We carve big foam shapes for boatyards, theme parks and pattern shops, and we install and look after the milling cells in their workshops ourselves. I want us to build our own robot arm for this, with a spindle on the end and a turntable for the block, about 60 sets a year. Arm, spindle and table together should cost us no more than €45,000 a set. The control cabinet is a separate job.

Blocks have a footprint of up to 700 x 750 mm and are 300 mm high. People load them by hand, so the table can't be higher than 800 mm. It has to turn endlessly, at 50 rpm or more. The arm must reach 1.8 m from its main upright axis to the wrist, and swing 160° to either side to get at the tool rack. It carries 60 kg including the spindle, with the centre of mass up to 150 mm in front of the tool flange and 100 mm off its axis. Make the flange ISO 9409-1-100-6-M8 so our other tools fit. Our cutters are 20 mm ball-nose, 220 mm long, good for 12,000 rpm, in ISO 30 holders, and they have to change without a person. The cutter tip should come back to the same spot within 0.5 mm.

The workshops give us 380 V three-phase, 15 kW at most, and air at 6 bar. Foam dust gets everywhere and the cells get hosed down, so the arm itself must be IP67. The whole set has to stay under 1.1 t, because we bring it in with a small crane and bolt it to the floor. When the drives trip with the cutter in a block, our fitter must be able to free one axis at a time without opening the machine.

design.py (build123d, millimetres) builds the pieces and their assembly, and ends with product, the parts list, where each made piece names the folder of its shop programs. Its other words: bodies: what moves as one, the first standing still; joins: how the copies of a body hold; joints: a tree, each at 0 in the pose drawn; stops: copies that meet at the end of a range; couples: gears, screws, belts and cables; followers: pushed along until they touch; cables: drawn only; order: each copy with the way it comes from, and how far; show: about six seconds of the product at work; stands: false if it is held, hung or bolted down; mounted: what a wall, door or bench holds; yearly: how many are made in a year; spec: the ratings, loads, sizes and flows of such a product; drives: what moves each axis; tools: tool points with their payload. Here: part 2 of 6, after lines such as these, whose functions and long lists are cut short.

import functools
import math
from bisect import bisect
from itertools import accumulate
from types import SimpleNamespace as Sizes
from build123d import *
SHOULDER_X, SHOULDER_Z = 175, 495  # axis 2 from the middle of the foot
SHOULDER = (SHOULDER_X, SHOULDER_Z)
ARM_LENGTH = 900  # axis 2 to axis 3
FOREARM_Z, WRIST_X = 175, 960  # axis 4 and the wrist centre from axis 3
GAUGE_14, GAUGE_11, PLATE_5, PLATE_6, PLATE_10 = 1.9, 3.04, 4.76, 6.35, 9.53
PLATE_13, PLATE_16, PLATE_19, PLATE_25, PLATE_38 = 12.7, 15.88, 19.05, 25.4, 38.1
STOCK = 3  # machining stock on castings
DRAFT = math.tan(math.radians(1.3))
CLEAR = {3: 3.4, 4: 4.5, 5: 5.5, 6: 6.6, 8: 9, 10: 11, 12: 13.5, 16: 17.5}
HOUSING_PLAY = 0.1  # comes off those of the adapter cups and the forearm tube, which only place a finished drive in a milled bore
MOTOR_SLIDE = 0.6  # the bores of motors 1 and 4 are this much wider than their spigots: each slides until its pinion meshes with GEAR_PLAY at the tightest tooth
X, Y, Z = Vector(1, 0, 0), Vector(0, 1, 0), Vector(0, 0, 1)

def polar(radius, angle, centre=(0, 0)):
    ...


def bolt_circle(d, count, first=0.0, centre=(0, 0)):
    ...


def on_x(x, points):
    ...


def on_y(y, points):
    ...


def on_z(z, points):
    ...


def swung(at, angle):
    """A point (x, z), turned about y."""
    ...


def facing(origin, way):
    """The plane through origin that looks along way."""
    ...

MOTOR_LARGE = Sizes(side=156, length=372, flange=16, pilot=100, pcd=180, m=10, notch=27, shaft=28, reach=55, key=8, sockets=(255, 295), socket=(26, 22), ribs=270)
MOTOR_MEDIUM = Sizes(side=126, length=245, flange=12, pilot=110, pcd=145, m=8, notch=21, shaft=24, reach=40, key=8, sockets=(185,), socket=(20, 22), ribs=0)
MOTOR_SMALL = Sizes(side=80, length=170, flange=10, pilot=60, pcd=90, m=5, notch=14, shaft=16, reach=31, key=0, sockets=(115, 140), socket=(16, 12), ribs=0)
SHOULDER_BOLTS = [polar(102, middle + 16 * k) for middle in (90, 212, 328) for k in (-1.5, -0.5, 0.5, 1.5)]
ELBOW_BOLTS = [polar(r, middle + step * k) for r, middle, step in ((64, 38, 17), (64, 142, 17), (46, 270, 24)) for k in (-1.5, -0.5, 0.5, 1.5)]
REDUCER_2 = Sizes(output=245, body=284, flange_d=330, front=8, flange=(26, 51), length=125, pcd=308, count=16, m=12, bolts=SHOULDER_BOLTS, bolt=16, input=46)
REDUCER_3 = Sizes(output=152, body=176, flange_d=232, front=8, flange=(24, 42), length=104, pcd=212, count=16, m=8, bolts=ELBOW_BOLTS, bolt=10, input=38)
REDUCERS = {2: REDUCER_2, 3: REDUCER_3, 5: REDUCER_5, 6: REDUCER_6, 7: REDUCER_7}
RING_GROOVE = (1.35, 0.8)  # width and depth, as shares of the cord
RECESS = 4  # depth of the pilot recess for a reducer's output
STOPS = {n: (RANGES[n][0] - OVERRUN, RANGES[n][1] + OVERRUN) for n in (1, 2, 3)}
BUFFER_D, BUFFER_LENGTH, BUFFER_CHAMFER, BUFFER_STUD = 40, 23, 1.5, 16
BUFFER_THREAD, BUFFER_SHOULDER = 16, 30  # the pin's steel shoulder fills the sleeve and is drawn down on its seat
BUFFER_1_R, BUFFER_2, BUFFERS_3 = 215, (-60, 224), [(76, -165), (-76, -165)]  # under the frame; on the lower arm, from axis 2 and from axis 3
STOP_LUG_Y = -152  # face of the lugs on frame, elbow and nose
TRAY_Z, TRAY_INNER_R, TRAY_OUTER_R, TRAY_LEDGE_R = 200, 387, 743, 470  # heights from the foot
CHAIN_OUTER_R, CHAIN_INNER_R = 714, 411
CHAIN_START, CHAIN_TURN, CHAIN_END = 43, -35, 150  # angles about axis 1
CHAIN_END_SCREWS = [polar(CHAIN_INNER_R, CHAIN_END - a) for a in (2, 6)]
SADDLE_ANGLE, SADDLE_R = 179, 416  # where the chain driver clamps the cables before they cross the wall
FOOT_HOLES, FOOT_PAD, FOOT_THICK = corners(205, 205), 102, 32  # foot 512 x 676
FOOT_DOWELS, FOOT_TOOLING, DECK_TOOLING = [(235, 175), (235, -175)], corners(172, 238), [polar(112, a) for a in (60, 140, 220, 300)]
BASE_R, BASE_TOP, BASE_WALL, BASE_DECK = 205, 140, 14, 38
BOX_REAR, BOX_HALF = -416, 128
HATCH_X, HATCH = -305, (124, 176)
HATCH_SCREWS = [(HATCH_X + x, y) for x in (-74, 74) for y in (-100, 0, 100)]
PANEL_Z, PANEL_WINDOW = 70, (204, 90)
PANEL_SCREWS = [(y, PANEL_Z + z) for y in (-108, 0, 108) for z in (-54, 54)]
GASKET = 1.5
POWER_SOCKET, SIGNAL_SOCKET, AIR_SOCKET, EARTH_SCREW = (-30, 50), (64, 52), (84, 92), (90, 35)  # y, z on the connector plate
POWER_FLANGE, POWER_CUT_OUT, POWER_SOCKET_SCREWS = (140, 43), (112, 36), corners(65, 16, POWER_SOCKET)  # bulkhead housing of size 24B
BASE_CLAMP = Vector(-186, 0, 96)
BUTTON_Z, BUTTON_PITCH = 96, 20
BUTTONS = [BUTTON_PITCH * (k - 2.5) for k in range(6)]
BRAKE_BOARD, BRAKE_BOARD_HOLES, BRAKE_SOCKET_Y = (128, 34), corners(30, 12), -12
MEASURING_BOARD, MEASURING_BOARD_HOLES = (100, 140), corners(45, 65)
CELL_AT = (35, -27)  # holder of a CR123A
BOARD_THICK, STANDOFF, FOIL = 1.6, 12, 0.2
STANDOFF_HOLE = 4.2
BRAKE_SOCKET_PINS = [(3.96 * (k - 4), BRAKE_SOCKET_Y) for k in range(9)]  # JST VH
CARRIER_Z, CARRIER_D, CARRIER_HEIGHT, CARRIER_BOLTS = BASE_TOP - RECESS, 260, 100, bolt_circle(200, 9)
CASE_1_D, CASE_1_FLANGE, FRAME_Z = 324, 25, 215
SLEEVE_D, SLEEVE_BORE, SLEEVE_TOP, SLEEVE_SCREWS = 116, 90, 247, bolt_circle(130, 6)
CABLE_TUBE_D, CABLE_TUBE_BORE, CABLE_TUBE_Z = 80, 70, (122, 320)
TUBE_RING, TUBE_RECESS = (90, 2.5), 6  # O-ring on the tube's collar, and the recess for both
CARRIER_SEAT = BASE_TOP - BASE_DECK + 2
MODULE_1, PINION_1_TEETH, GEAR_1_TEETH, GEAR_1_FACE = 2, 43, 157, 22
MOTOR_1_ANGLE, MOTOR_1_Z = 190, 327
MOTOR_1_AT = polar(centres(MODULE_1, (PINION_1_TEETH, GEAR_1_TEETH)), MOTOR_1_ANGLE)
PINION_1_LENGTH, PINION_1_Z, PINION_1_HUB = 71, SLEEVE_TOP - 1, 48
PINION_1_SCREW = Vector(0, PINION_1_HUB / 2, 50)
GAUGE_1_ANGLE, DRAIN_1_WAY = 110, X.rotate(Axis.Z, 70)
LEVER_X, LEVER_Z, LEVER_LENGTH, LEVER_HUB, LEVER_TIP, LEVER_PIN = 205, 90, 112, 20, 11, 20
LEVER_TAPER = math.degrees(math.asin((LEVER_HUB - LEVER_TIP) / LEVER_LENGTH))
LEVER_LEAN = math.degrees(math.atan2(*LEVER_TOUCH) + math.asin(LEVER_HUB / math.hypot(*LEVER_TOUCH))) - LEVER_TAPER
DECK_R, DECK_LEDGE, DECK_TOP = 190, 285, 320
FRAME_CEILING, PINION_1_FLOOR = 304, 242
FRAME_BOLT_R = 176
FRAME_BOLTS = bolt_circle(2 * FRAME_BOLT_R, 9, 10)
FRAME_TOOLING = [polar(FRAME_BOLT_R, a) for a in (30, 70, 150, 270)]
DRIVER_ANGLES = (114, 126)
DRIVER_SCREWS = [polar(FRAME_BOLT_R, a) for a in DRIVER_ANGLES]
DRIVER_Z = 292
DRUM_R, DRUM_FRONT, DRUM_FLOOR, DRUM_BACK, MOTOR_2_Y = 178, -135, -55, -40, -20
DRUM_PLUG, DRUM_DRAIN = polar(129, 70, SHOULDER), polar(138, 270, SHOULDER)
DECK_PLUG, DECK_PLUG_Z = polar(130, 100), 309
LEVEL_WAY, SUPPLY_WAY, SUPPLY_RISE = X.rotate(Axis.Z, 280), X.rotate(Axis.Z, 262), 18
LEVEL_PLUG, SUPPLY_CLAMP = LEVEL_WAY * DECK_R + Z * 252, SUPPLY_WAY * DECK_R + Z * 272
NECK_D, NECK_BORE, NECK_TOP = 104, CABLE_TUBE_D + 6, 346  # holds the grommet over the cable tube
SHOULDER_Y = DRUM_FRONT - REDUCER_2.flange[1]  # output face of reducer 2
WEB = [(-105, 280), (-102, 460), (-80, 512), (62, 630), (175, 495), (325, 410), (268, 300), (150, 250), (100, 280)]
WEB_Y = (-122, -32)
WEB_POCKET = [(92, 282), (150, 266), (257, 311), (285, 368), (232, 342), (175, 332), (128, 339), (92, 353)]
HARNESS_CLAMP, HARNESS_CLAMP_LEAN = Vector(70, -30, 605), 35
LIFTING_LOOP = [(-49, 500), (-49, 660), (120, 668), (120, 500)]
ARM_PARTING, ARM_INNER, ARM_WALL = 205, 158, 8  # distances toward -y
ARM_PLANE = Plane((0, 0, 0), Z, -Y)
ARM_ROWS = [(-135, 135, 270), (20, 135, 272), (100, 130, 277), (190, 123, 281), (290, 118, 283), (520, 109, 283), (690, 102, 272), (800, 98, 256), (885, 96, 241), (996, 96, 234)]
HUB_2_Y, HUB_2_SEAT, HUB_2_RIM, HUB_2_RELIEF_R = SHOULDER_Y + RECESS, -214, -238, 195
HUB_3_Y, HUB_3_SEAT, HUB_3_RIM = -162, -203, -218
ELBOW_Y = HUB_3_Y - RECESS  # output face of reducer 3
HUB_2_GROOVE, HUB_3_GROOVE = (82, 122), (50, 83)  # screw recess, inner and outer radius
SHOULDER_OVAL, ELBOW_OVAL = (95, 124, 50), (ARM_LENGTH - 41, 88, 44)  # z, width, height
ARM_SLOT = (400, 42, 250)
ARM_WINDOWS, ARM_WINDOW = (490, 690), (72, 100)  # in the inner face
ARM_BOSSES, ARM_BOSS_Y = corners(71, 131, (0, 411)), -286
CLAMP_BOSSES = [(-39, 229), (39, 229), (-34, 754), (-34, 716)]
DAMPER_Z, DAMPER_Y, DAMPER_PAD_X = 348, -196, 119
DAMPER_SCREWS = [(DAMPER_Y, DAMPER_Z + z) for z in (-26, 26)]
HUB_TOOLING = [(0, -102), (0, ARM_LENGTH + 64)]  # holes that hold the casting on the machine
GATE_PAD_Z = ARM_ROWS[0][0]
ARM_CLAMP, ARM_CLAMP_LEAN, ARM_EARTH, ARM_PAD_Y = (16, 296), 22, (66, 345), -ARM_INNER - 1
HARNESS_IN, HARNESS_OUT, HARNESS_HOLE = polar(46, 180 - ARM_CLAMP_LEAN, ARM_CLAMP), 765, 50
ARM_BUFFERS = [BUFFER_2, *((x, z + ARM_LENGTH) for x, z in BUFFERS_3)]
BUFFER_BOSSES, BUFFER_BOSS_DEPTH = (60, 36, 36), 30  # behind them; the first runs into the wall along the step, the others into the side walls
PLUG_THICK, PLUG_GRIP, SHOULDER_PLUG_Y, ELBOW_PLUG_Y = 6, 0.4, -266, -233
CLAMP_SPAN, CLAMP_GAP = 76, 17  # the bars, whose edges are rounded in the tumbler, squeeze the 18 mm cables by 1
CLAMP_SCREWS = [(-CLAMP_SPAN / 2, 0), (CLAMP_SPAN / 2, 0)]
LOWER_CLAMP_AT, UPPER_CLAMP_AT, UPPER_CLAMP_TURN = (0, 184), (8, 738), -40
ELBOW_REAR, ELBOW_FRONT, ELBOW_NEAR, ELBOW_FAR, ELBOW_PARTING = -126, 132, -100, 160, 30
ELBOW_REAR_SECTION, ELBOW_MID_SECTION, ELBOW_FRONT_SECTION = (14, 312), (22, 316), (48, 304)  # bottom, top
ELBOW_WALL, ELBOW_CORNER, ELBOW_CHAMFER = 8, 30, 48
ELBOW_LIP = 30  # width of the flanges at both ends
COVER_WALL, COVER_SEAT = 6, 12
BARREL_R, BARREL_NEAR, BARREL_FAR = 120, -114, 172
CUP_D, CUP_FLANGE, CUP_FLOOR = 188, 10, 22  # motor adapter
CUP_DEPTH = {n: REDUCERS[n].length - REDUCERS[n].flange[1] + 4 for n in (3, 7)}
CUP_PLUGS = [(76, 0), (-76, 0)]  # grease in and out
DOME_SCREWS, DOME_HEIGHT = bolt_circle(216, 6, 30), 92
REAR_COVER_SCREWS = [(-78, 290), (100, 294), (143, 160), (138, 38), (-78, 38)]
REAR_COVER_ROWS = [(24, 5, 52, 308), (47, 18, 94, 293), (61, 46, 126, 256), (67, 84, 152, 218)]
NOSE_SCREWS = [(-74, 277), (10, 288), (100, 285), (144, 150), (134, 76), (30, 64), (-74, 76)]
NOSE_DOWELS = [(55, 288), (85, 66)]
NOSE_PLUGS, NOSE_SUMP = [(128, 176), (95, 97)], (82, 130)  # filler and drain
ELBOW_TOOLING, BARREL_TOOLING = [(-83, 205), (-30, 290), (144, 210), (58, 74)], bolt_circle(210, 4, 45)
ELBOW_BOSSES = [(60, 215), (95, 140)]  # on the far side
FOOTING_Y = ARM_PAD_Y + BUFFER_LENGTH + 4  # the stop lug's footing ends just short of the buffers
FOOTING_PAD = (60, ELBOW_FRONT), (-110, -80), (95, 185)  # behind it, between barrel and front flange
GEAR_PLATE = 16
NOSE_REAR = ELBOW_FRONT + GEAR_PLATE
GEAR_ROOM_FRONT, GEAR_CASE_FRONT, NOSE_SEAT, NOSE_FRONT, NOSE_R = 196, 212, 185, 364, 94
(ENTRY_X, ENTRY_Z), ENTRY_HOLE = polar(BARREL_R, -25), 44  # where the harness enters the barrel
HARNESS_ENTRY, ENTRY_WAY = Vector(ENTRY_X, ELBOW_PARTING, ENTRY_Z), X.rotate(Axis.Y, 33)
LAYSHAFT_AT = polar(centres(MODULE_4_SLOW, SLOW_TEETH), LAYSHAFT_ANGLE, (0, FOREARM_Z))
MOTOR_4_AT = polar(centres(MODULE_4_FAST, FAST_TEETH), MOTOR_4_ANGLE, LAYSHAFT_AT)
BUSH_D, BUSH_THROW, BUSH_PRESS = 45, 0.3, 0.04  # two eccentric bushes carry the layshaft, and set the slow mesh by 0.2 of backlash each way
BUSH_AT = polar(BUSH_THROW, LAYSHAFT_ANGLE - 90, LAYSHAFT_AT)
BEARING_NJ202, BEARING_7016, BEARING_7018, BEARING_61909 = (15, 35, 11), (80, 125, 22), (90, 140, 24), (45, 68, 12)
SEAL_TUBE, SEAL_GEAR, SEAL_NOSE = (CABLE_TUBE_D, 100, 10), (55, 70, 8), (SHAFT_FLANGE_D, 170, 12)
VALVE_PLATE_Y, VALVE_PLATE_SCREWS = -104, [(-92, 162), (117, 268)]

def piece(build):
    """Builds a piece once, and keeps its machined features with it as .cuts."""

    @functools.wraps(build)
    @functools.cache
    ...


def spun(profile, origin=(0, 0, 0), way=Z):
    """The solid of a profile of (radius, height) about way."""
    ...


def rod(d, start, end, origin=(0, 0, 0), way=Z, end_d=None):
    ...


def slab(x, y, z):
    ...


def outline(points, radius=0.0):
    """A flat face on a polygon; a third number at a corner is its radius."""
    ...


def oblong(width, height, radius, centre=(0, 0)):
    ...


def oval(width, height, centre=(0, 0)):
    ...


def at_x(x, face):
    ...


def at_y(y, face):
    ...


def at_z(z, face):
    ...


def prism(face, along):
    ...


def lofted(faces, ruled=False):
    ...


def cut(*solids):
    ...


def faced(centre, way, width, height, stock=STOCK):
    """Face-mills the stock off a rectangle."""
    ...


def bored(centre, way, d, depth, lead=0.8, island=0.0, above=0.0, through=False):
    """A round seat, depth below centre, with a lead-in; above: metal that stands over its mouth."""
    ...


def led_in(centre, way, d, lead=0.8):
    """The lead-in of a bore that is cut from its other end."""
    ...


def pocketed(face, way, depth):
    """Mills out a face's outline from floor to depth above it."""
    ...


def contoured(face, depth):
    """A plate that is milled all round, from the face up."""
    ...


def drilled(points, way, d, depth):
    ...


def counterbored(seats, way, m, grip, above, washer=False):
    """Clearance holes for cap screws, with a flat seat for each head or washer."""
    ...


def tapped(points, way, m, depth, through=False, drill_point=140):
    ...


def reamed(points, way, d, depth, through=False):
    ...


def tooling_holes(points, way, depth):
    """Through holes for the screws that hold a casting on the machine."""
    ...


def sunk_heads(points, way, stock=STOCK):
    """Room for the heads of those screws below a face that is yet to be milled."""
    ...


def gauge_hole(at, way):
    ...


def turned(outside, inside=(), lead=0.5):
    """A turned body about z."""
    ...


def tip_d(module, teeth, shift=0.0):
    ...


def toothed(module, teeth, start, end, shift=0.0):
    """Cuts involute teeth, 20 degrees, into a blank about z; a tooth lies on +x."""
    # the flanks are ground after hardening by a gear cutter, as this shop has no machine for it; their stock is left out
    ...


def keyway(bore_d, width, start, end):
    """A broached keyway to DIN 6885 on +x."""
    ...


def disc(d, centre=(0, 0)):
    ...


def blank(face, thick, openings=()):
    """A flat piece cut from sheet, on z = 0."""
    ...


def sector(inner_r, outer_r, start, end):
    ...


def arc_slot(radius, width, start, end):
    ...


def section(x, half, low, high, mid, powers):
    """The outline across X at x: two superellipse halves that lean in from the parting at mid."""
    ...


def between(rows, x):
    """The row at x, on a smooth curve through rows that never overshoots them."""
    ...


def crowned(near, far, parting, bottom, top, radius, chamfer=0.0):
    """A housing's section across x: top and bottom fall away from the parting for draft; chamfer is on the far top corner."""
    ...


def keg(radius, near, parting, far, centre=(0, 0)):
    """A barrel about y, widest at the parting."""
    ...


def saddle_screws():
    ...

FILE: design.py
@piece
def make_chain_driver():
    """The arm on the frame that draws the chain's moving end round; its saddle roofs the tray's wall where the cables cross it."""
    root, tip, inner, outer = DRIVER_ANGLES, (CHAIN_END - 9, CHAIN_END + 1), TRAY_INNER_R - 35, TRAY_INNER_R + 8
    saddle = [polar(inner, tip[1]), polar(inner, SADDLE_ANGLE), polar(inner + 6, SADDLE_ANGLE + 22), polar(outer + 4, SADDLE_ANGLE + 22), polar(SADDLE_R + 52, SADDLE_ANGLE + 4), polar(SADDLE_R + 52, SADDLE_ANGLE - 4),
              polar(outer, SADDLE_ANGLE - 5), polar(outer, SADDLE_ANGLE - 16), polar(outer, tip[1] + 1)]
    shape = [polar(168, root[0] - 4), polar(168, root[1] + 4), polar(200, root[1] + 4), *saddle, polar(CHAIN_INNER_R + 22, tip[1]), polar(CHAIN_INNER_R + 22, tip[0]), polar(215, root[0] - 4)]
    with BuildPart() as driver:
        blank(outline(shape, 5), PLATE_6, [disc(CLEAR[6], p) for p in DRIVER_SCREWS + CHAIN_END_SCREWS])
        tapped(on_z(PLATE_6, saddle_screws()), Z, 5, PLATE_6, through=True)
    return driver.part


# ================================================================ base
def base_skin(inset, bottom, top):
    """Drum and connector box, drafted upward."""
    fall = (top - bottom) * DRAFT
    drum = rod(2 * (BASE_R - inset), bottom, top, end_d=2 * (BASE_R - 16 - inset))
    box = lofted([at_z(z, outline([(BOX_REAR - STOCK + inset, -BOX_HALF + inset + d, 8), (-100, -BOX_HALF + inset + d), (-100, BOX_HALF - inset - d), (BOX_REAR - STOCK + inset, BOX_HALF - inset - d, 8)]))
                  for z, d in ((bottom, 0), (top, fall))])
    return drum, box


@functools.cache
def base_outside():
    with BuildPart() as casting:
        add(list(base_skin(0, -STOCK, BASE_TOP + STOCK)))
        for x, y in FOOT_HOLES:
            half = FOOT_PAD / 2
            sx, sy = math.copysign(1, x), math.copysign(1, y)
            pad = lambda d: outline([(sx * u, sy * v, r) for u, v, r in ((205 + half - d, 205 + half - d, 22), (150 + d, 205 + half - d, 12), (60 + d, 150, 0), (150, 60 + d, 0), (205 + half - d, 150 + d, 12))])
            add(lofted([at_z(-STOCK, pad(0)), at_z(FOOT_THICK + STOCK, pad(1.5))]))
            gusset = lambda v, d: facing((0, 0, 0), Z).rotated((0, 0, math.degrees(math.atan2(y, x)))) * Pos(0, 0, v) * outline([(170, -9 + d), (262 - 22 * d, -9 + d), (262 - 22 * d, 9 - d), (170, 9 - d)])
            add(lofted([gusset(FOOT_THICK, 0), gusset(BASE_TOP - 15, 3.4)]))
        # block of the stop lever: the lever leans on either wall of its notch, and turns on the rib between them
        across = lambda z, back, front, half: at_z(z, outline([(back, -half), (front, -half), (front, half), (back, half)]))
        slope, top, floor = math.radians(LEVER_LEAN - LEVER_TAPER), BASE_TOP + STOCK, LEVER_Z - LEVER_HUB - 8
        wall = lambda z: LEVER_HUB / math.cos(slope) + (z - LEVER_Z) * math.tan(slope)
        add(lofted([across(-STOCK, 170, LEVER_X + 24, 60), across(top, 170, LEVER_X + 20, 56)]))
        cut(lofted([across(floor, LEVER_X - 1, 240, 25), across(LEVER_Z + 22, LEVER_X - 2.5, 240, wall(LEVER_Z + 22)), across(top + 1, LEVER_X - 3.5, 240, wall(top + 1))], ruled=True))
        add(lofted([across(floor - 1, 195, LEVER_X + STOCK + 2, 15), across(top, 195, LEVER_X + STOCK, 13)]))
    return casting.part


@functools.cache
def base_room():
    with BuildPart() as room:
        add(base_skin(BASE_WALL, -STOCK - 1, BASE_TOP - BASE_DECK)[0])
        add(base_skin(BASE_WALL, -STOCK - 1, BASE_TOP - 14)[1] & slab((BOX_REAR + 18, -196), (-200, 200), (-10, 200)))
        add(slab((-215, -140), (-80, 80), (-STOCK - 1, BASE_CLAMP.Z)))
        add(rod(CABLE_TUBE_D - 2 * STOCK, 50, BASE_TOP + 10))
        add(prism(at_z(100, oblong(*HATCH, 14, (HATCH_X, 0))), Z * 50))
        add(prism(at_x(-390, oblong(*PANEL_WINDOW, 10, (0, PANEL_Z))), -X * 35))
    return room.part


@piece
def make_base():
    with BuildPart() as base:
        add(base_outside())
        cut(base_room())
        faced((-82, 0, 0), -Z, 700, 530)
        faced((-100, 0, BASE_TOP), Z, 660, 400)
        bored((0, 0, BASE_TOP), Z, CARRIER_D, RECESS)
        bored((0, 0, CARRIER_Z), Z, CABLE_TUBE_D + 16, TUBE_RECESS)
        bored((0, 0, CARRIER_Z - TUBE_RECESS), Z, CABLE_TUBE_D, BASE_DECK - RECESS - TUBE_RECESS + 1, through=True)
        counterbored(on_z(CARRIER_SEAT, CARRIER_BOLTS), -Z, 16, CARRIER_Z - CARRIER_SEAT, 3)
        # the seat of the connector plate is milled half from above, half from below
        for way in (Z, -Z):
            pocketed(at_z(BASE_TOP / 2 - way.Z, oblong(20, 2 * BOX_HALF + 24, 9, (BOX_REAR - 10, 0))), way, BASE_TOP / 2 + 1)
        tapped(on_z(BASE_TOP, HATCH_SCREWS), Z, 5, 9)
        tapped(on_x(BOX_REAR, PANEL_SCREWS), -X, 5, 10, drill_point=118)
        pocketed(at_z(LEVER_Z - LEVER_HUB - 4, oblong(20, 48, 9, (LEVER_X + 10, 0))), Z, BASE_TOP - LEVER_Z + LEVER_HUB + 4)
        tapped([Vector(LEVER_X, 0, LEVER_Z)], X, 16, 32, through=True)
        tapped([BASE_CLAMP], -Z, 8, 12, drill_point=118)
        gauge_hole((*polar(BASE_R - 14, GAUGE_1_ANGLE), BASE_TOP - 15), X.rotate(Axis.Z, GAUGE_1_ANGLE))
        for x, y in FOOT_HOLES:
            bored((x, y, FOOT_THICK + STOCK), Z, 36, STOCK, lead=0)
        drilled(on_z(FOOT_THICK, FOOT_HOLES), Z, CLEAR[16], FOOT_THICK)
        reamed(on_z(0, FOOT_DOWELS), -Z, 12, 18)
        tooling_holes(on_z(FOOT_THICK + STOCK, FOOT_TOOLING), Z, FOOT_THICK + 2 * STOCK)
        tooling_holes(on_z(BASE_TOP + STOCK, DECK_TOOLING), Z, BASE_DECK + STOCK)
    return base.part


@piece
def make_stop_lever():
    hub, tip = ([polar(r, a, centre) for a in angles] for r, centre, angles in ((LEVER_HUB, (0, 0), (180 - LEVER_TAPER, 270, LEVER_TAPER)), (LEVER_TIP, (0, LEVER_LENGTH), (LEVER_TAPER, 90, 180 - LEVER_TAPER))))
    shape = Wire([Edge.make_three_point_arc(*hub), Edge.make_line(hub[2], tip[0]), Edge.make_three_point_arc(*tip), Edge.make_line(tip[2], hub[0])])
    with BuildPart() as lever:
        blank(Face(shape), PLATE_19, [disc(LEVER_PIN)])
    return lever.part


def panel_outline():
    return oblong(236, 126, 8, (0, PANEL_Z))


def hatch_outline():
    return oblong(166, 218, 9, (HATCH_X, 0))


@piece
def make_connector_plate():
    openings = [oblong(*POWER_CUT_OUT, 3, POWER_SOCKET), disc(20.2, SIGNAL_SOCKET), disc(20.2, AIR_SOCKET), *(disc(13, (y, BUTTON_Z)) for y in BUTTONS),
                *(disc(CLEAR[5], p) for p in PANEL_SCREWS), *(disc(STANDOFF_HOLE, (y, BUTTON_Z + z)) for y, z in BRAKE_BOARD_HOLES)]
    with BuildPart() as plate:
        blank(panel_outline(), PLATE_5, openings)
        tapped(on_z(PLATE_5, POWER_SOCKET_SCREWS), Z, 4, PLATE_5, through=True)
        tapped(on_z(PLATE_5, [EARTH_SCREW]), Z, 5, PLATE_5, through=True)
    return plate.part


@piece
def make_connector_gasket():
    with BuildPart() as gasket:
        blank(panel_outline(), GASKET, [oblong(*PANEL_WINDOW, 10, (0, PANEL_Z)), *(disc(CLEAR[5], p) for p in PANEL_SCREWS)])
    return gasket.part


@piece
def make_board_cover():
    with BuildPart() as cover:
        blank(hatch_outline(), GAUGE_11, [*(disc(CLEAR[5], p) for p in HATCH_SCREWS), *(disc(STANDOFF_HOLE, (HATCH_X + x, y)) for x, y in MEASURING_BOARD_HOLES)])
    return cover.part


@piece
def make_cover_gasket():
    with BuildPart() as gasket:
        blank(hatch_outline(), GASKET, [oblong(*HATCH, 14, (HATCH_X, 0)), *(disc(CLEAR[5], p) for p in HATCH_SCREWS)])
    return gasket.part


def bare_board(size, holes, pins=()):
    with BuildPart() as board:
        with BuildSketch():
            Rectangle(*size)
            with Locations(*holes):
                Circle(3.2 / 2, mode=Mode.SUBTRACT)
            if pins:
                with Locations(*pins):
                    Circle(1.7 / 2, mode=Mode.SUBTRACT)
        extrude(amount=BOARD_THICK)
    return board.part


@piece
def make_measuring_board():
    return bare_board(MEASURING_BOARD, MEASURING_BOARD_HOLES + [(CELL_AT[0], CELL_AT[1] + y) for y in (-8.5, 8.5)])


@piece
def make_brake_board():
    return bare_board(BRAKE_BOARD, BRAKE_BOARD_HOLES, BRAKE_SOCKET_PINS)


# ================================================================ axis 1
@piece
def make_cable_tube():
    """Keeps the harness out of the oil; its collar presses an O-ring against reducer 1."""
    (low, top), collar, land = CABLE_TUBE_Z, CARRIER_Z - TUBE_RECESS, CARRIER_Z - RING_GROOVE[1] * TUBE_RING[1]
    with BuildPart() as tube:
        turned([(CABLE_TUBE_D + 0.06, low, collar), (CABLE_TUBE_D + 15, collar, land), (CABLE_TUBE_D, land, top)], [(CABLE_TUBE_BORE, low, top)], lead=0.6)
    return tube.part


@piece
def make_centre_gear():
    d = tip_d(MODULE_1, GEAR_1_TEETH)
    with BuildPart() as gear:
        turned([(d, 0, GEAR_1_FACE)], [(SLEEVE_BORE + 16, 0, 12), (d - 36, 12, GEAR_1_FACE)])
        drilled(on_z(12, SLEEVE_SCREWS), Z, CLEAR[8], 12)
        toothed(MODULE_1, GEAR_1_TEETH, 0, GEAR_1_FACE)
    return gear.part


@piece
def make_pinion_1():
    with BuildPart() as pinion:
        turned([(tip_d(MODULE_1, PINION_1_TEETH), 0, GEAR_1_FACE + 2), (PINION_1_HUB, GEAR_1_FACE + 2, PINION_1_LENGTH)], [(MOTOR_LARGE.shaft, 0, PINION_1_LENGTH)])
        tapped([PINION_1_SCREW], Y, 8, 12, through=True)
        keyway(MOTOR_LARGE.shaft, MOTOR_LARGE.key, 0, PINION_1_LENGTH)
        toothed(MODULE_1, PINION_1_TEETH, 0, GEAR_1_FACE + 2)
    return pinion.part


# ================================================================ frame
def motor_screws(motor, centre=(0, 0)):
    return bolt_circle(motor.pcd, 4, 45, centre)


def shoulder_lug(stop, root):
    """The outline of the lug that the lower arm's buffer meets at that angle of axis 2; root is where it begins, from the axis."""
    r, side = math.hypot(*BUFFER_2), -math.copysign(1, stop)
    toward = math.degrees(math.atan2(*swung(BUFFER_2, stop)[::-1]))
    face, back = side * BUFFER_D / 2, side * (BUFFER_D / 2 + 40)
    return Pos(*SHOULDER) * Rot(0, 0, toward) * outline([(root, face), (r + 16, face), (r + 16, face + side * 18), (r - 10, back), (root, back)], 4)


@functools.cache
def frame_outside():
    hub = (SHOULDER_X, 0, SHOULDER_Z)
    with BuildPart() as casting:
        # drum of reducer 2 and seat of motor 2
        with BuildSketch(Plane(hub, X, Z)):
            add(outline([(0, DRUM_FRONT - STOCK), (DRUM_R - 2, DRUM_FRONT - STOCK, 3), (DRUM_R, DRUM_BACK, 6), (116, DRUM_BACK, 6), (112, MOTOR_2_Y + STOCK, 3), (0, MOTOR_2_Y + STOCK)]))
        revolve(axis=Axis(hub, Y))
        # web from deck to drum, with a bevel round its near face
        side = outline([(x, z, r) for (x, z), r in zip(WEB, (0, 60, 60, 0, 0, 0, 50, 30, 0))])
        middle = Vector(110, 0, 430)
        shrunk = at_y(WEB_Y[0] - 9, side).translate(-middle).transform_geometry(Matrix([[0.9, 0, 0, 0], [0, 1, 0, 0], [0, 0, 0.9, 0], [0, 0, 0, 1]])).translate(middle)
        add(prism(at_y(WEB_Y[0] + 14, side), Y * (WEB_Y[1] - WEB_Y[0] - 14)))
        add(lofted([at_y(WEB_Y[0] + 14, side), shrunk], ruled=True))
        cut(prism(at_y(WEB_Y[0] + 20, outline(WEB_POCKET, 5)), Y * 90))
        # deck over the centre gear
        with BuildSketch(Plane.XZ):
            add(outline([(0, FRAME_Z - STOCK), (DECK_R, FRAME_Z - STOCK), (DECK_R, DECK_LEDGE + STOCK, 6), (163, DECK_LEDGE + STOCK, 5), (140, DECK_TOP - 6, 40), (0, DECK_TOP)]))
        revolve(axis=Axis.Z)
        # seat of motor 1
        lobe = lambda z, side: at_z(z, oblong(side, side, 16, MOTOR_1_AT))
        add(lofted([lobe(228, 120), lobe(262, 158), lobe(MOTOR_1_Z + STOCK, 158)], ruled=True))
        # lifting loop and cable eye
        loop = outline([(*p, r) for p, r in zip(LIFTING_LOOP, (0, 30, 0, 0))]).cut(outline([(-27, 560), (-27, 634), (30, 636), (20, 590)], 12))
        add(prism(at_y(-50, loop.faces()[0]), Y * 20))
        add(prism(at_y(-46, disc(40, (76, 668)).cut(disc(22, (76, 668))).faces()[0]), Y * 12))
        # pad of the chain driver
        add(prism(at_z(DECK_LEDGE - 4, arc_slot(FRAME_BOLT_R, 24, *DRIVER_ANGLES)), Z * (DRIVER_Z + STOCK - DECK_LEDGE + 4)))
        # pocket behind the web, where the harness comes up
        cut(prism(at_y(WEB_Y[0] + 20, outline([(-86, DECK_TOP + 2), (-84, 455), (-66, 498), (-12, 540), (-6, 470), (25, 385), (75, DECK_TOP + 2)], 8)), Y * 90))
        cut(rod(NECK_D + 4, DECK_TOP + 2, DECK_TOP + 40))
        add(rod(NECK_D + 6, DECK_TOP - 6, NECK_TOP, end_d=NECK_D))
        # stop lugs of axis 2 on their gussets, and the boss of the buffer of axis 1
        for stop in STOPS[2]:
            add(prism(at_y(STOP_LUG_Y, shoulder_lug(stop, DRUM_R + 30)), Y * 30))
            add(prism(at_y(WEB_Y[0] - 8, shoulder_lug(stop, DRUM_R - 8)), Y * (50 if stop > 0 else 24)))
        add(rod(BUFFER_D + 16, FRAME_Z - STOCK, 240, (-BUFFER_1_R, 0, 0)))
    return casting.part


@functools.cache
def frame_room():
    hub = (SHOULDER_X, 0, SHOULDER_Z)
    gear_r, reducer_r = CASE_1_D / 2 - STOCK, REDUCER_2.body / 2 - STOCK
    with BuildPart() as room:
        add(spun([(0, FRAME_Z - 10), (gear_r, FRAME_Z - 10), (gear_r, 228), (gear_r + 4, 232), (gear_r + 4, 273), (130, 296), (58, FRAME_CEILING), (40, FRAME_CEILING), (40, NECK_TOP + 6), (0, NECK_TOP + 6)]))
        add(rod(MOTOR_LARGE.pilot - 2 * STOCK, PINION_1_FLOOR, MOTOR_1_Z + 10, (*MOTOR_1_AT, 0)))
        add(spun([(0, DRUM_FRONT - 10), (reducer_r, DRUM_FRONT - 10), (reducer_r, -112), (reducer_r + 5, -107), (reducer_r + 5, DRUM_FLOOR), (MOTOR_LARGE.pilot / 2 - STOCK, DRUM_FLOOR),
                  (MOTOR_LARGE.pilot / 2 - STOCK, MOTOR_2_Y + 10), (0, MOTOR_2_Y + 10)], hub, Y))
    return room.part


def case_screws(reducer, centre=(0, 0)):
    return bolt_circle(reducer.pcd, reducer.count, 180 / reducer.count, centre)

@piece
def make_frame():
    with BuildPart() as frame:
        add(frame_outside())
        cut(frame_room())
        # underside: reducer 1 and the seal of the cable tube
        bored((0, 0, FRAME_Z - STOCK), -Z, 2 * DECK_R + 6, STOCK, lead=0)
        bored((0, 0, FRAME_Z), -Z, CASE_1_D, 18)
        bored((0, 0, FRAME_CEILING - 1), -Z, SEAL_TUBE[1], SEAL_TUBE[2] + 1, lead=0)
        bored((0, 0, FRAME_CEILING + SEAL_TUBE[2]), -Z, NECK_BORE, NECK_TOP - FRAME_CEILING - SEAL_TUBE[2] + 1, lead=0, through=True)
        bored((-BUFFER_1_R, 0, FRAME_Z - STOCK), -Z, BUFFER_D + 20, STOCK, lead=0)
        tapped([Vector(-BUFFER_1_R, 0, FRAME_Z)], -Z, BUFFER_THREAD, BUFFER_STUD + 1)
        tapped(on_z(FRAME_Z, FRAME_BOLTS), -Z, 12, 23)
        # top: motor 1, driver pad, oil plug
        pocketed(at_z(MOTOR_1_Z, oblong(162, 162, 9, MOTOR_1_AT)), Z, STOCK)
        bored((*MOTOR_1_AT, MOTOR_1_Z), Z, MOTOR_LARGE.pilot + MOTOR_SLIDE, 12)
        tapped(on_z(MOTOR_1_Z, motor_screws(MOTOR_LARGE, MOTOR_1_AT)), Z, 10, 22)
        pocketed(at_z(DRIVER_Z, arc_slot(FRAME_BOLT_R, 30, *DRIVER_ANGLES)), Z, STOCK)
        tapped(on_z(DRIVER_Z, DRIVER_SCREWS), Z, 6, 14)
        bored((*DECK_PLUG, DECK_TOP), Z, 22, DECK_TOP - DECK_PLUG_Z, lead=0)
        tapped(on_z(DECK_PLUG_Z, [DECK_PLUG]), Z, 12, 18, through=True)
        # drum: the seats of reducer 2 and motor 2, bored from one side in one set-up; oil plugs
        bored((SHOULDER_X, DRUM_FRONT - STOCK, SHOULDER_Z), -Y, 2 * DRUM_R, STOCK, lead=0)
        bored((SHOULDER_X, DRUM_FRONT, SHOULDER_Z), -Y, REDUCER_2.body, 28)
        tapped(on_y(DRUM_FRONT, case_screws(REDUCER_2, SHOULDER)), -Y, 12, 24)
        bored((SHOULDER_X, MOTOR_2_Y + STOCK, SHOULDER_Z), Y, 232, STOCK, lead=0)
        bored((SHOULDER_X, DRUM_FLOOR, SHOULDER_Z), -Y, MOTOR_LARGE.pilot, MOTOR_2_Y + STOCK - DRUM_FLOOR, through=True)
        led_in((SHOULDER_X, MOTOR_2_Y, SHOULDER_Z), Y, MOTOR_LARGE.pilot)
        tapped(on_y(MOTOR_2_Y, motor_screws(MOTOR_LARGE, SHOULDER)), Y, 10, 22)
        tapped(on_y(DRUM_BACK, [DRUM_PLUG]), Y, 12, 18, through=True)
        tapped(on_y(WEB_Y[1], [DRUM_DRAIN]), Y, 12, WEB_Y[1] - DRUM_FLOOR + 1, through=True)
        tapped([HARNESS_CLAMP], Y, 8, 12)
        # rim of the deck: oil level plug, clamp of the spindle's cables; gauge holes of axes 1 and 2
        tapped([LEVEL_PLUG], LEVEL_WAY, 12, 28, through=True)
        tapped([SUPPLY_CLAMP], SUPPLY_WAY, 8, 12, drill_point=118)
        gauge_hole((*polar(DECK_R, GAUGE_1_ANGLE), FRAME_Z + 20), X.rotate(Axis.Z, GAUGE_1_ANGLE))
        gauge_hole((SHOULDER_X + DRUM_R - 1, -100, SHOULDER_Z), X)
        tooling_holes(on_z(FRAME_Z - STOCK, FRAME_TOOLING), -Z, DECK_LEDGE + 2 * STOCK - FRAME_Z)
    return frame.part


# ================================================================ lower arm
def arm_body(inset):
    """The lower arm's skin, or the room inset from it, run straight on past both ends, which are yet to be cut round about axes 2 and 3."""
    low, high = ARM_ROWS[0], ARM_ROWS[-1]
    reach = [-low[1] - 30 + k * (high[0] - low[0] + 60) / 23 for k in range(24)]
    rows = [between(ARM_ROWS, min(max(z, low[0]), high[0])) for z in reach]
    beam = Solid.make_loft([ARM_PLANE * section(z, half - inset, ARM_INNER + inset, outer - inset, ARM_PARTING, (3.2, 5)) for z, (_, half, outer) in zip(reach, rows)])
    return beam


def hub_groove(radii, start, end, grow=0.0):
    inner, outer = radii[0] - grow, radii[1] + grow
    return sector(inner, outer, start, end).fillet_2d(9, sector(inner, outer, start, end).vertices())


def arm_pads():
    """On the inner face, each with its diameter: for the buffers, the harness's clamp and the earth wire."""
    return [*((p, BUFFER_D - 4) for p in ARM_BUFFERS), (ARM_CLAMP, 18), (ARM_EARTH, 24)]


@functools.cache
def arm_outside():
    low_r, high_r = ARM_ROWS[0][1], ARM_ROWS[-1][1]
    with BuildPart() as casting:
        add(arm_body(0))
        # round ends
        for z, r, way in ((0, low_r, -1), (ARM_LENGTH, high_r, 1)):
            beyond = slab((-200, 200), (-300, -140), sorted((z + way * 12, z + way * 200)))
            cut(beyond.cut(spun([(0, -140), (r - 2.2, -140), (r - 0.4, -ARM_PARTING), (r - 3, -300), (0, -300)], (0, 0, z), Y)))
        # the inner face steps back round the frame's drum, and carries a flat ring at each hub
        cut(rod(2 * HUB_2_RELIEF_R, HUB_2_Y - 4, -150, way=Y, end_d=2 * HUB_2_RELIEF_R + 36))
        add(rod(2 * low_r - 5, -ARM_PARTING + 3, HUB_2_Y + STOCK, way=Y, end_d=2 * low_r - 7))
        add(rod(2 * high_r - 5, -ARM_PARTING + 3, HUB_3_Y + STOCK, (0, 0, ARM_LENGTH), Y, end_d=2 * high_r - 8))
        # open recesses for the hub screws, between the crown and a low lip
        for z, radii, seat, rim, span in ((0, HUB_2_GROOVE, HUB_2_SEAT, HUB_2_RIM, (164, 376)), (ARM_LENGTH, HUB_3_GROOVE, HUB_3_SEAT, HUB_3_RIM, (-6, 186))):
            groove = lambda y, r, grow: at_y(y, Pos(0, z) * hub_groove(r, span[0] - grow, span[1] + grow, grow))
            cut(lofted([groove(seat - STOCK, radii, 0), groove(-290, radii, 3)]))
            cut(lofted([groove(rim, (radii[1] - 14, 170), 0), groove(-290, (radii[1] - 14, 170), 3)]))
        # pad of the gate, bosses for equipment and cable clamps, pad of the damper
        add(lofted([at_y(y, oblong(48 - 2 * inset, 16, 2, (0, GATE_PAD_Z - STOCK + 7 + inset))) for y, inset in ((-ARM_PARTING - 4, 0.2), (-ARM_PARTING, 0), (-ARM_PARTING + 20, 0.6))], ruled=True))
        add([rod(38, -255, ARM_BOSS_Y - STOCK, (x, 0, z), Y, end_d=32) for x, z in ARM_BOSSES])
        add([rod(28, -255, ARM_BOSS_Y - STOCK, (x, 0, z), Y, end_d=22) for x, z in CLAMP_BOSSES])
        add([rod(d + 2, -ARM_INNER - 7 - 18 * (d > 30), ARM_PAD_Y + STOCK, (x, 0, z), Y, end_d=d) for (x, z), d in arm_pads()])
        add(lofted([at_x(104, oblong(56, 104, 10, (DAMPER_Y, DAMPER_Z))), at_x(DAMPER_PAD_X, oblong(44, 92, 8, (DAMPER_Y, DAMPER_Z)))]))
    return casting.part


def arm_oval(sizes, grow=0.0):
    return oval(sizes[1] + 2 * grow, sizes[2] + 2 * grow, (0, sizes[0]))


def arm_window(z, grow=0.0):
    return oblong(ARM_WINDOW[0] + 2 * grow, ARM_WINDOW[1] + 2 * grow, 28 + grow, (0, z))


def arm_slot(grow=0.0):
    return oblong(ARM_SLOT[1] + 2 * grow, ARM_SLOT[2] + 2 * grow, ARM_SLOT[1] / 2 - 1 + grow, (0, ARM_SLOT[0]))


@functools.cache
def arm_room():
    with BuildPart() as room:
        add(arm_body(ARM_WALL))
        add(slab((-200, 200), (-300, -140), (48, ARM_LENGTH - 20)), mode=Mode.INTERSECT)
        add(prism(at_y(HUB_2_SEAT - 6, oblong(120, 130, 50, (0, 10))), -Y * 40))
        # plates under the hub screws, and the wall along the step
        cut(rod(300, HUB_2_SEAT - STOCK, -150, way=Y), rod(2 * HUB_2_RELIEF_R + 12, HUB_2_Y - 4 - ARM_WALL, -150, way=Y, end_d=2 * HUB_2_RELIEF_R + 56))
        cut(rod(170, HUB_3_SEAT - STOCK, -150, (0, 0, ARM_LENGTH), Y))
        # metal behind the bosses, the buffers and the damper's pad
        cut(*(rod(30, -290, -258, (x, 0, z), Y) for x, z in CLAMP_BOSSES), *(rod(34, -290, -254, (x, 0, z), Y) for x, z in ARM_BOSSES))
        cut(*(rod(d, ARM_PAD_Y - BUFFER_BOSS_DEPTH, -150, (x, 0, z), Y) for (x, z), d in zip(ARM_BUFFERS, BUFFER_BOSSES)))
        cut(slab((98, 130), (DAMPER_Y - 14, DAMPER_Y + 14), (DAMPER_Z - 42, DAMPER_Z + 42)))
        cut(*(prism(at_y(floor + 6, arm_oval(sizes, 7)), -Y * 40) for floor, sizes in ((SHOULDER_PLUG_Y, SHOULDER_OVAL), (ELBOW_PLUG_Y, ELBOW_OVAL))))
        # openings, which carry the core
        add([prism(at_y(-222, face), -Y * 70) for face in (arm_oval(SHOULDER_OVAL, -STOCK), arm_oval(ELBOW_OVAL, -STOCK), arm_slot())])
        add([prism(at_y(-190, face), Y * 40) for face in (*(arm_window(z, -STOCK) for z in ARM_WINDOWS), disc(HARNESS_HOLE, HARNESS_IN))])
        add(rod(HARNESS_HOLE, 60, 115, (0, -ARM_PARTING, HARNESS_OUT), X))
    return room.part


@piece
def make_lower_arm():
    elbow_bolts = [(x, z + ARM_LENGTH) for x, z in ELBOW_BOLTS]
    with BuildPart() as arm:
        add(arm_outside())
        cut(arm_room())
        # inner side: hub faces with their pilots, seats of the window plugs
        bored((0, HUB_2_Y + STOCK, 0), Y, 276, STOCK, lead=0)
        bored((0, HUB_2_Y, 0), Y, REDUCER_2.output, RECESS)
        bored((0, -ARM_INNER + 1, ARM_LENGTH), Y, 200, -ARM_INNER + 1 - HUB_3_Y, lead=0)
        bored((0, HUB_3_Y, ARM_LENGTH), Y, REDUCER_3.output, RECESS)
        for z in ARM_WINDOWS:
            pocketed(at_y(-ARM_INNER - PLUG_THICK, arm_window(z)), Y, PLUG_THICK + 1)
        pocketed(at_y(-ARM_PARTING - 5, oblong(76, 20, 9, (0, GATE_PAD_Z - 10))), Y, 26)
        for (x, z), d in arm_pads():
            bored((x, ARM_PAD_Y + STOCK, z), Y, d + 6, STOCK, lead=0)
        tapped(on_y(ARM_PAD_Y, ARM_BUFFERS), Y, BUFFER_THREAD, BUFFER_STUD + 1, drill_point=118)
        tapped(on_y(ARM_PAD_Y, [ARM_CLAMP]), Y, 8, ARM_WALL + 1, through=True)
        tapped(on_y(ARM_PAD_Y, [ARM_EARTH]), Y, 5, ARM_WALL + 2, through=True)
        gauge_hole((ARM_ROWS[0][1], -200, 0), X)
        gauge_hole((-ARM_ROWS[-1][1], -185, ARM_LENGTH), -X)
        # outer side: hub screws, seats of the oval plugs, bosses
        pocketed(at_y(SHOULDER_PLUG_Y, arm_oval(SHOULDER_OVAL)), -Y, 20)
        pocketed(at_y(ELBOW_PLUG_Y, arm_oval(ELBOW_OVAL)), -Y, 24)
        counterbored(on_y(HUB_2_SEAT, SHOULDER_BOLTS), -Y, 16, SHOULDER_Y - HUB_2_SEAT, 66)
        counterbored(on_y(HUB_3_SEAT, elbow_bolts), -Y, 10, ELBOW_Y - HUB_3_SEAT, 48)
        for x, z in ARM_BOSSES + CLAMP_BOSSES:
            bored((x, ARM_BOSS_Y - STOCK, z), -Y, 36, STOCK, lead=0)
        # the bosses are drilled right through, to hold the casting on the machine
        tooling_holes(on_y(ARM_BOSS_Y - STOCK, ARM_BOSSES), -Y, 40)
        tooling_holes(on_y(-ARM_INNER, ARM_BOSSES), Y, 30)
        tooling_holes(on_y(HUB_2_Y + STOCK, HUB_TOOLING[:1]) + on_y(-ARM_INNER, HUB_TOOLING[1:]), Y, 50)
        tapped(on_y(ARM_BOSS_Y, ARM_BOSSES), -Y, 8, 16)
        tapped(on_y(ARM_BOSS_Y, CLAMP_BOSSES), -Y, 6, 14)
        tapped(on_x(DAMPER_PAD_X, DAMPER_SCREWS), X, 6, 13, drill_point=118)
    return arm.part


def rubber_plug(face):
    with BuildPart() as plug:
        blank(face, PLUG_THICK)
    return plug.part


@piece
def make_shoulder_plug():
    return rubber_plug(arm_oval(SHOULDER_OVAL, PLUG_GRIP))


@piece
def make_elbow_plug():
    return rubber_plug(arm_oval(ELBOW_OVAL, PLUG_GRIP))


@piece
def make_window_plug():
    return rubber_plug(arm_window(0, PLUG_GRIP))


@piece
def make_lower_clamp_plate():
    with BuildPart() as plate:
        blank(oblong(100, 70, 5, (0, 206)), PLATE_6, [disc(CLEAR[6], p) for p in CLAMP_BOSSES[:2]])
        tapped(on_z(PLATE_6, [(x, LOWER_CLAMP_AT[1]) for x, _ in CLAMP_SCREWS]), Z, 5, PLATE_6, through=True)
    return plate.part


def upper_clamp_screws():
    return [polar(x * 0.6, UPPER_CLAMP_TURN, UPPER_CLAMP_AT) for x, _ in CLAMP_SCREWS]


@piece
def make_upper_clamp_plate():
    with BuildPart() as plate:
        blank(outline([(-46, 704), (38, 708), (42, 730), (-4, 768), (-46, 768)], 6), PLATE_6, [disc(CLEAR[6], p) for p in CLAMP_BOSSES[2:]])
        tapped(on_z(PLATE_6, upper_clamp_screws()), Z, 5, PLATE_6, through=True)
    return plate.part


def clamp_bar(span):
    with BuildPart() as bar:
        blank(oblong(span + 20, 26, 3), PLATE_6, [disc(CLEAR[5], (x, 0)) for x in (-span / 2, span / 2)])
    return bar.part


@piece
def make_long_clamp_bar():
    return clamp_bar(CLAMP_SPAN)


@piece
def make_short_clamp_bar():
    return clamp_bar(0.6 * CLAMP_SPAN)


# ================================================================ elbow
def elbow_section(heights, inset=0.0):
    return crowned(ELBOW_NEAR + inset, ELBOW_FAR - inset, ELBOW_PARTING, heights[0] + inset, heights[1] - inset, max(ELBOW_CORNER - inset, 12), ELBOW_CHAMFER - 0.4 * inset)


def elbow_box(inset, rear, front):
    return lofted([at_x(rear, elbow_section(ELBOW_REAR_SECTION, inset)), at_x(-20, elbow_section(ELBOW_MID_SECTION, inset)), at_x(front, elbow_section(ELBOW_FRONT_SECTION, inset))])


@functools.cache
def elbow_outside():
    with BuildPart() as casting:
        add(elbow_box(0, ELBOW_REAR - STOCK, ELBOW_FRONT + STOCK))
        add(keg(BARREL_R, BARREL_NEAR - STOCK, ELBOW_PARTING, BARREL_FAR + STOCK))
        # stop lug of axis 3, tilted back, on its footing
        footing = lambda y, grow: at_y(y, outline([(72 - grow, 128 - grow), (126 + grow / 3, 112 - grow), (126 + grow / 3, 172 + grow), (84 - grow, 170 + grow)], 6))
        add(lofted([footing(-85, 3), footing(FOOTING_Y, 0)]))
        buffer = swung(BUFFERS_3[1], -STOPS[3][0])
        toward = math.degrees(math.atan2(*buffer[::-1]))
        lug = lambda y, grow: at_y(y, outline([*(polar(u, toward, polar(BUFFER_D / 2 - grow, toward - 90, buffer)) for u in (14 + grow, -24 - grow)), (124 + grow, 122 - grow), (124 + grow, 166 + grow)], 5))
        add(lofted([lug(y, (y - ARM_PAD_Y - BUFFER_LENGTH) * 1.2 * DRAFT) for y in (-98, STOP_LUG_Y)]))
        # bosses for equipment
        add([rod(24, ELBOW_FAR - 4, ELBOW_FAR + 4, (x, 0, z), Y, end_d=20) for x, z in ELBOW_BOSSES])
        # bosses of the valve plate
        add([rod(26, -85, VALVE_PLATE_Y - STOCK, (x, 0, z), Y, end_d=22) for x, z in VALVE_PLATE_SCREWS])
    return casting.part


@functools.cache
def elbow_room():
    seat_r = CUP_D / 2 - STOCK
    with BuildPart() as room:
        add(elbow_box(ELBOW_WALL, ELBOW_REAR + 18, ELBOW_FRONT - 24))
        cut(*(rod(24, -110, -80, (x, 0, z), Y) for x, z in VALVE_PLATE_SCREWS), rod(2 * BARREL_R, -120, -84, way=Y), rod(2 * BARREL_R, BARREL_FAR - 24, 200, way=Y))
        # a pad joins the rear boss of the valve plate to the flange, which feeds it as it freezes
        boss_x, boss_z = VALVE_PLATE_SCREWS[0]
        cut(slab((ELBOW_REAR, boss_x), (-110, -80), (boss_z - 12, boss_z + 12)))
        # metal behind the stop lug and the far bosses
        cut(slab(*FOOTING_PAD), *(rod(16, ELBOW_FAR - 14, ELBOW_FAR, (x, 0, z), Y) for x, z in ELBOW_BOSSES))
        add(prism(at_x(ELBOW_REAR - 10, elbow_section((70, ELBOW_REAR_SECTION[1]), ELBOW_LIP)), X * 40))
        add(prism(at_x(ELBOW_FRONT + 10, elbow_section((60, ELBOW_FRONT_SECTION[1]), ELBOW_LIP - 2)), -X * 50))
        add(spun([(0, BARREL_NEAR - 10), (seat_r, BARREL_NEAR - 10), (seat_r, -88), (BARREL_R - 9, -76), (BARREL_R - 7, ELBOW_PARTING), (BARREL_R - 9, BARREL_FAR - 32), (96, BARREL_FAR - 20),
                  (96, BARREL_FAR + 10), (0, BARREL_FAR + 10)], way=Y))
        add(rod(ENTRY_HOLE, -24, 14, HARNESS_ENTRY, ENTRY_WAY))
    return room.part


@piece
def make_elbow_housing():
    with BuildPart() as housing:
        add(elbow_outside())
        cut(elbow_room())
        for ends, way in (((on_x(x, ELBOW_TOOLING) for x in (ELBOW_FRONT + STOCK, ELBOW_REAR - STOCK)), X), ((on_y(y, BARREL_TOOLING) for y in (BARREL_FAR + STOCK, BARREL_NEAR - STOCK)), Y)):
            for points, side in zip(ends, (way, -way)):
                sunk_heads(points, side)
                tooling_holes(points, side, 40)
        gauge_hole((-BARREL_R - 1, -98, 0), -X)
        # near side: reducer 3 and valve plate
        bored((0, BARREL_NEAR - STOCK, 0), -Y, 2 * BARREL_R + 4, STOCK, lead=0)
        bored((0, BARREL_NEAR, 0), -Y, CUP_D, 30)
        tapped(on_y(BARREL_NEAR, case_screws(REDUCER_3)), -Y, 8, 19)
        for x, z in VALVE_PLATE_SCREWS:
            bored((x, VALVE_PLATE_Y - STOCK, z), -Y, 28, STOCK, lead=0)
        tapped(on_y(VALVE_PLATE_Y, VALVE_PLATE_SCREWS), -Y, 8, 15)
        # far side: dome over motor 3
        faced((0, BARREL_FAR, 0), Y, 250, 250)
        tapped(on_y(BARREL_FAR, DOME_SCREWS), Y, 6, 15)
        tapped(on_y(ELBOW_FAR + 4, ELBOW_BOSSES), Y, 6, 10)
        # rear: cover
        faced((ELBOW_REAR, ELBOW_PARTING, 163), -X, 280, 320)
        tapped(on_x(ELBOW_REAR, REAR_COVER_SCREWS), -X, 6, 14)
        # front: nose
        faced((ELBOW_FRONT, ELBOW_PARTING, 176), X, 280, 280)
        tapped(on_x(ELBOW_FRONT, NOSE_SCREWS), X, 8, 18)
        reamed(on_x(ELBOW_FRONT, NOSE_DOWELS), X, 8, 13)
    return housing.part


def rear_cover_body(wall):
    rim = at_x(ELBOW_REAR + (STOCK + 1 if wall else STOCK), elbow_section(ELBOW_REAR_SECTION, wall and wall + 2))
    rows = [at_x(ELBOW_REAR - depth + wall * (k + 1) / 4, crowned(ELBOW_NEAR + inset + wall, ELBOW_FAR - inset - wall, ELBOW_PARTING, bottom + 1.4 * wall, top - wall, (32, 36, 30, 14)[k] - wall / 2, (48, 44, 30, 16)[k]))
            for k, (depth, inset, bottom, top) in enumerate(REAR_COVER_ROWS)]
    return lofted([rim, *rows])


@functools.cache
def rear_cover_room():
    with BuildPart() as room:
        add(rear_cover_body(COVER_WALL))
        cut(*(rod(26, ELBOW_REAR + STOCK + 2, ELBOW_REAR - 70, (0, y, z), X, end_d=31) for y, z in REAR_COVER_SCREWS))
    return room.part


@piece
def make_rear_cover():
    with BuildPart() as cover:
        add(rear_cover_body(0))
        cut(rear_cover_room())
        faced((ELBOW_REAR, ELBOW_PARTING, 163), X, 280, 320)
        counterbored(on_x(ELBOW_REAR - 8, REAR_COVER_SCREWS), -X, 6, 8, 50)
    return cover.part


@functools.cache
def motor_dome_outside():
    with BuildPart() as casting:
        with BuildSketch(Plane.XZ):
            add(outline([(0, -STOCK), (BARREL_R, -STOCK), (BARREL_R - 5, DOME_HEIGHT - 14, 42), (0, DOME_HEIGHT)]))
        revolve(axis=Axis.Z)
        # a flute down to each screw
        cut(*(rod(22, COVER_SEAT + STOCK, DOME_HEIGHT, (*p, 0), end_d=27) for p in bolt_circle(222, 6, 30)))
    return casting.part


@functools.cache
def motor_dome_room():
    with BuildPart() as room:
        with BuildSketch(Plane.XZ):
            add(outline([(0, -STOCK - 1), (BARREL_R - COVER_WALL - 1, -STOCK - 1), (BARREL_R - 5 - COVER_WALL, DOME_HEIGHT - 14 - COVER_WALL, 37), (0, DOME_HEIGHT - COVER_WALL)]))
        revolve(axis=Axis.Z)
        cut(*(rod(33, -STOCK - 2, DOME_HEIGHT, (*p, 0), end_d=39) for p in bolt_circle(222, 6, 30)))
    return room.part


@piece
def make_motor_dome():
    with BuildPart() as dome:
        add(motor_dome_outside())
        cut(motor_dome_room())
        faced((0, 0, 0), -Z, 250, 250)
        counterbored(on_z(COVER_SEAT, DOME_SCREWS), Z, 6, COVER_SEAT, STOCK + 1)
    return dome.part


def motor_adapter(axis):
    """The cup behind reducer 3 or 7; z = 0 is the face that bears on the reducer's flange. The motor's screws end blind, short of the grease."""
    reducer, floor = REDUCERS[axis], -CUP_DEPTH[axis]
    back = floor - CUP_FLOOR
    with BuildPart() as cup:
        turned([(CUP_D - HOUSING_PLAY, back, -CUP_FLANGE), (reducer.flange_d, -CUP_FLANGE, 0)], [(MOTOR_MEDIUM.pilot, back, floor), (reducer.body, floor, 0)], lead=0.8)
        drilled(on_z(0, case_screws(reducer)), Z, CLEAR[8], CUP_FLANGE)
        tapped(on_z(back, motor_screws(MOTOR_MEDIUM)), -Z, 8, 15, drill_point=118)
        tapped(on_z(back, CUP_PLUGS), -Z, 8, CUP_FLOOR, through=True)
    return cup.part


@piece
def make_elbow_motor_adapter():
    return motor_adapter(3)


@piece
def make_table_motor_adapter():
    return motor_adapter(7)


@piece
def make_dome_gasket():
    with BuildPart() as gasket:
        blank(disc(2 * BARREL_R - 1), GASKET, [disc(2 * BARREL_R - 17).cut(*(disc(22, p) for p in DOME_SCREWS)), *(disc(CLEAR[6], p) for p in DOME_SCREWS)])
    return gasket.part


@piece
def make_rear_gasket():
    """x and y are the elbow's y and z."""
    window = elbow_section(ELBOW_REAR_SECTION, 10).cut(*(disc(30, p) for p in REAR_COVER_SCREWS))
    with BuildPart() as gasket:
        blank(elbow_section(ELBOW_REAR_SECTION, 1), GASKET, [window, *(disc(CLEAR[6], p) for p in REAR_COVER_SCREWS)])
    return gasket.part


@piece
def make_gear_plate():
    """Closes the gear case of axis 4 and carries its motor; x and y are the elbow's y and z."""
    with BuildPart() as plate:
        contoured(elbow_section(ELBOW_FRONT_SECTION), GEAR_PLATE)
        bored((0, FOREARM_Z, GEAR_PLATE), Z, SEAL_GEAR[1], SEAL_GEAR[2] + 1)
        bored((0, FOREARM_Z, GEAR_PLATE - SEAL_GEAR[2] - 1), Z, SEAL_GEAR[0] + 4, GEAR_PLATE - SEAL_GEAR[2] - 1, lead=0, through=True)
        bored((*BUSH_AT, GEAR_PLATE), Z, BUSH_D, BEARING_NJ202[2], lead=0.5)
        bored((*BUSH_AT, GEAR_PLATE - BEARING_NJ202[2]), Z, BEARING_NJ202[1] - 6, 1, lead=0)
        bored((*MOTOR_4_AT, GEAR_PLATE), Z, MOTOR_SMALL.pilot + MOTOR_SLIDE, GEAR_PLATE, lead=0.5, through=True)
        tapped(on_z(0, motor_screws(MOTOR_SMALL, MOTOR_4_AT)), -Z, 5, 11.3, drill_point=118)
        drilled(on_z(GEAR_PLATE, NOSE_SCREWS), Z, CLEAR[8], GEAR_PLATE)
        reamed(on_z(GEAR_PLATE, NOSE_DOWELS), Z, 8, GEAR_PLATE, through=True)
    return plate.part


@functools.cache
def nose_outside():
    centre = (0, 0, FOREARM_Z)
    with BuildPart() as casting:
        # gear case
        add(lofted([at_x(x, elbow_section(ELBOW_FRONT_SECTION, inset)) for x, inset in ((NOSE_REAR - STOCK, 0), (190, 1.2), (203, 5), (GEAR_CASE_FRONT, 15))], ruled=True))
        # nose
        with BuildSketch(Plane(centre, X, Z)):
            add(outline([(180, 0), (180, NOSE_R + 4), (232, NOSE_R + 2.4, 200), (NOSE_FRONT + STOCK, NOSE_R - 0.6), (NOSE_FRONT + STOCK, 0)]))
        revolve(axis=Axis(centre, X))
        add(about_x([(200, 0), (200, 112), (GEAR_CASE_FRONT, 112), (GEAR_CASE_FRONT, NOSE_R + 3, 14), (232, NOSE_R + 2), (232, 0)]).translate(centre)
            & lofted([at_x(x, elbow_section(ELBOW_FRONT_SECTION, inset)) for x, inset in ((200, 4.5), (GEAR_CASE_FRONT + 16, 5.5))]))
        # ear, and the stop lug of axis 3, folded down, on its rib
        ear = lambda x, grow: at_x(x, outline([(-76 - grow, 225), (-44 + grow, 245), (-44 + grow, 306 + grow, 4), (-76 - grow, 306 + grow, 4)]))
        add(lofted([ear(NOSE_REAR - STOCK, 2), ear(224, 0)]))
        slope = 6
        touch = polar(BUFFER_D / 2, 90 + slope, swung(BUFFERS_3[0], -STOPS[3][1]))
        face = lambda x: touch[1] + (x - touch[0]) * math.tan(math.radians(slope))
        lug = lambda x, grow: at_x(x, outline([(STOP_LUG_Y + 3 - grow, face(x), 4), (-88, face(x)), (-88, 90 - grow), (-30, 90 - grow), (-30, 124 + grow), (-104 - grow, 114 + grow, 5), (STOP_LUG_Y + 3 - grow, 90 + grow, 4)]))
        add(lofted([lug(NOSE_REAR - STOCK, 3), lug(268, 0)]))
    return casting.part


@functools.cache
def nose_room():
    with BuildPart() as room:
        for centre, d in (((0, FOREARM_Z), 181), (LAYSHAFT_AT, 119), (NOSE_SUMP, 84)):
            add(rod(d + 2, NOSE_REAR - STOCK - 1, GEAR_ROOM_FRONT - (centre == LAYSHAFT_AT) * STOCK / 2, (0, *centre), X, end_d=d - 2))
        add(spun([(0, GEAR_ROOM_FRONT - 5), (54, GEAR_ROOM_FRONT - 5), (54, 226), (68, 240), (68, 296), (63, 302), (63, 309), (67, 309), (67, 339), (78, 339), (78, NOSE_FRONT + 10), (0, NOSE_FRONT + 10)], (0, 0, FOREARM_Z), X))
    return room.part
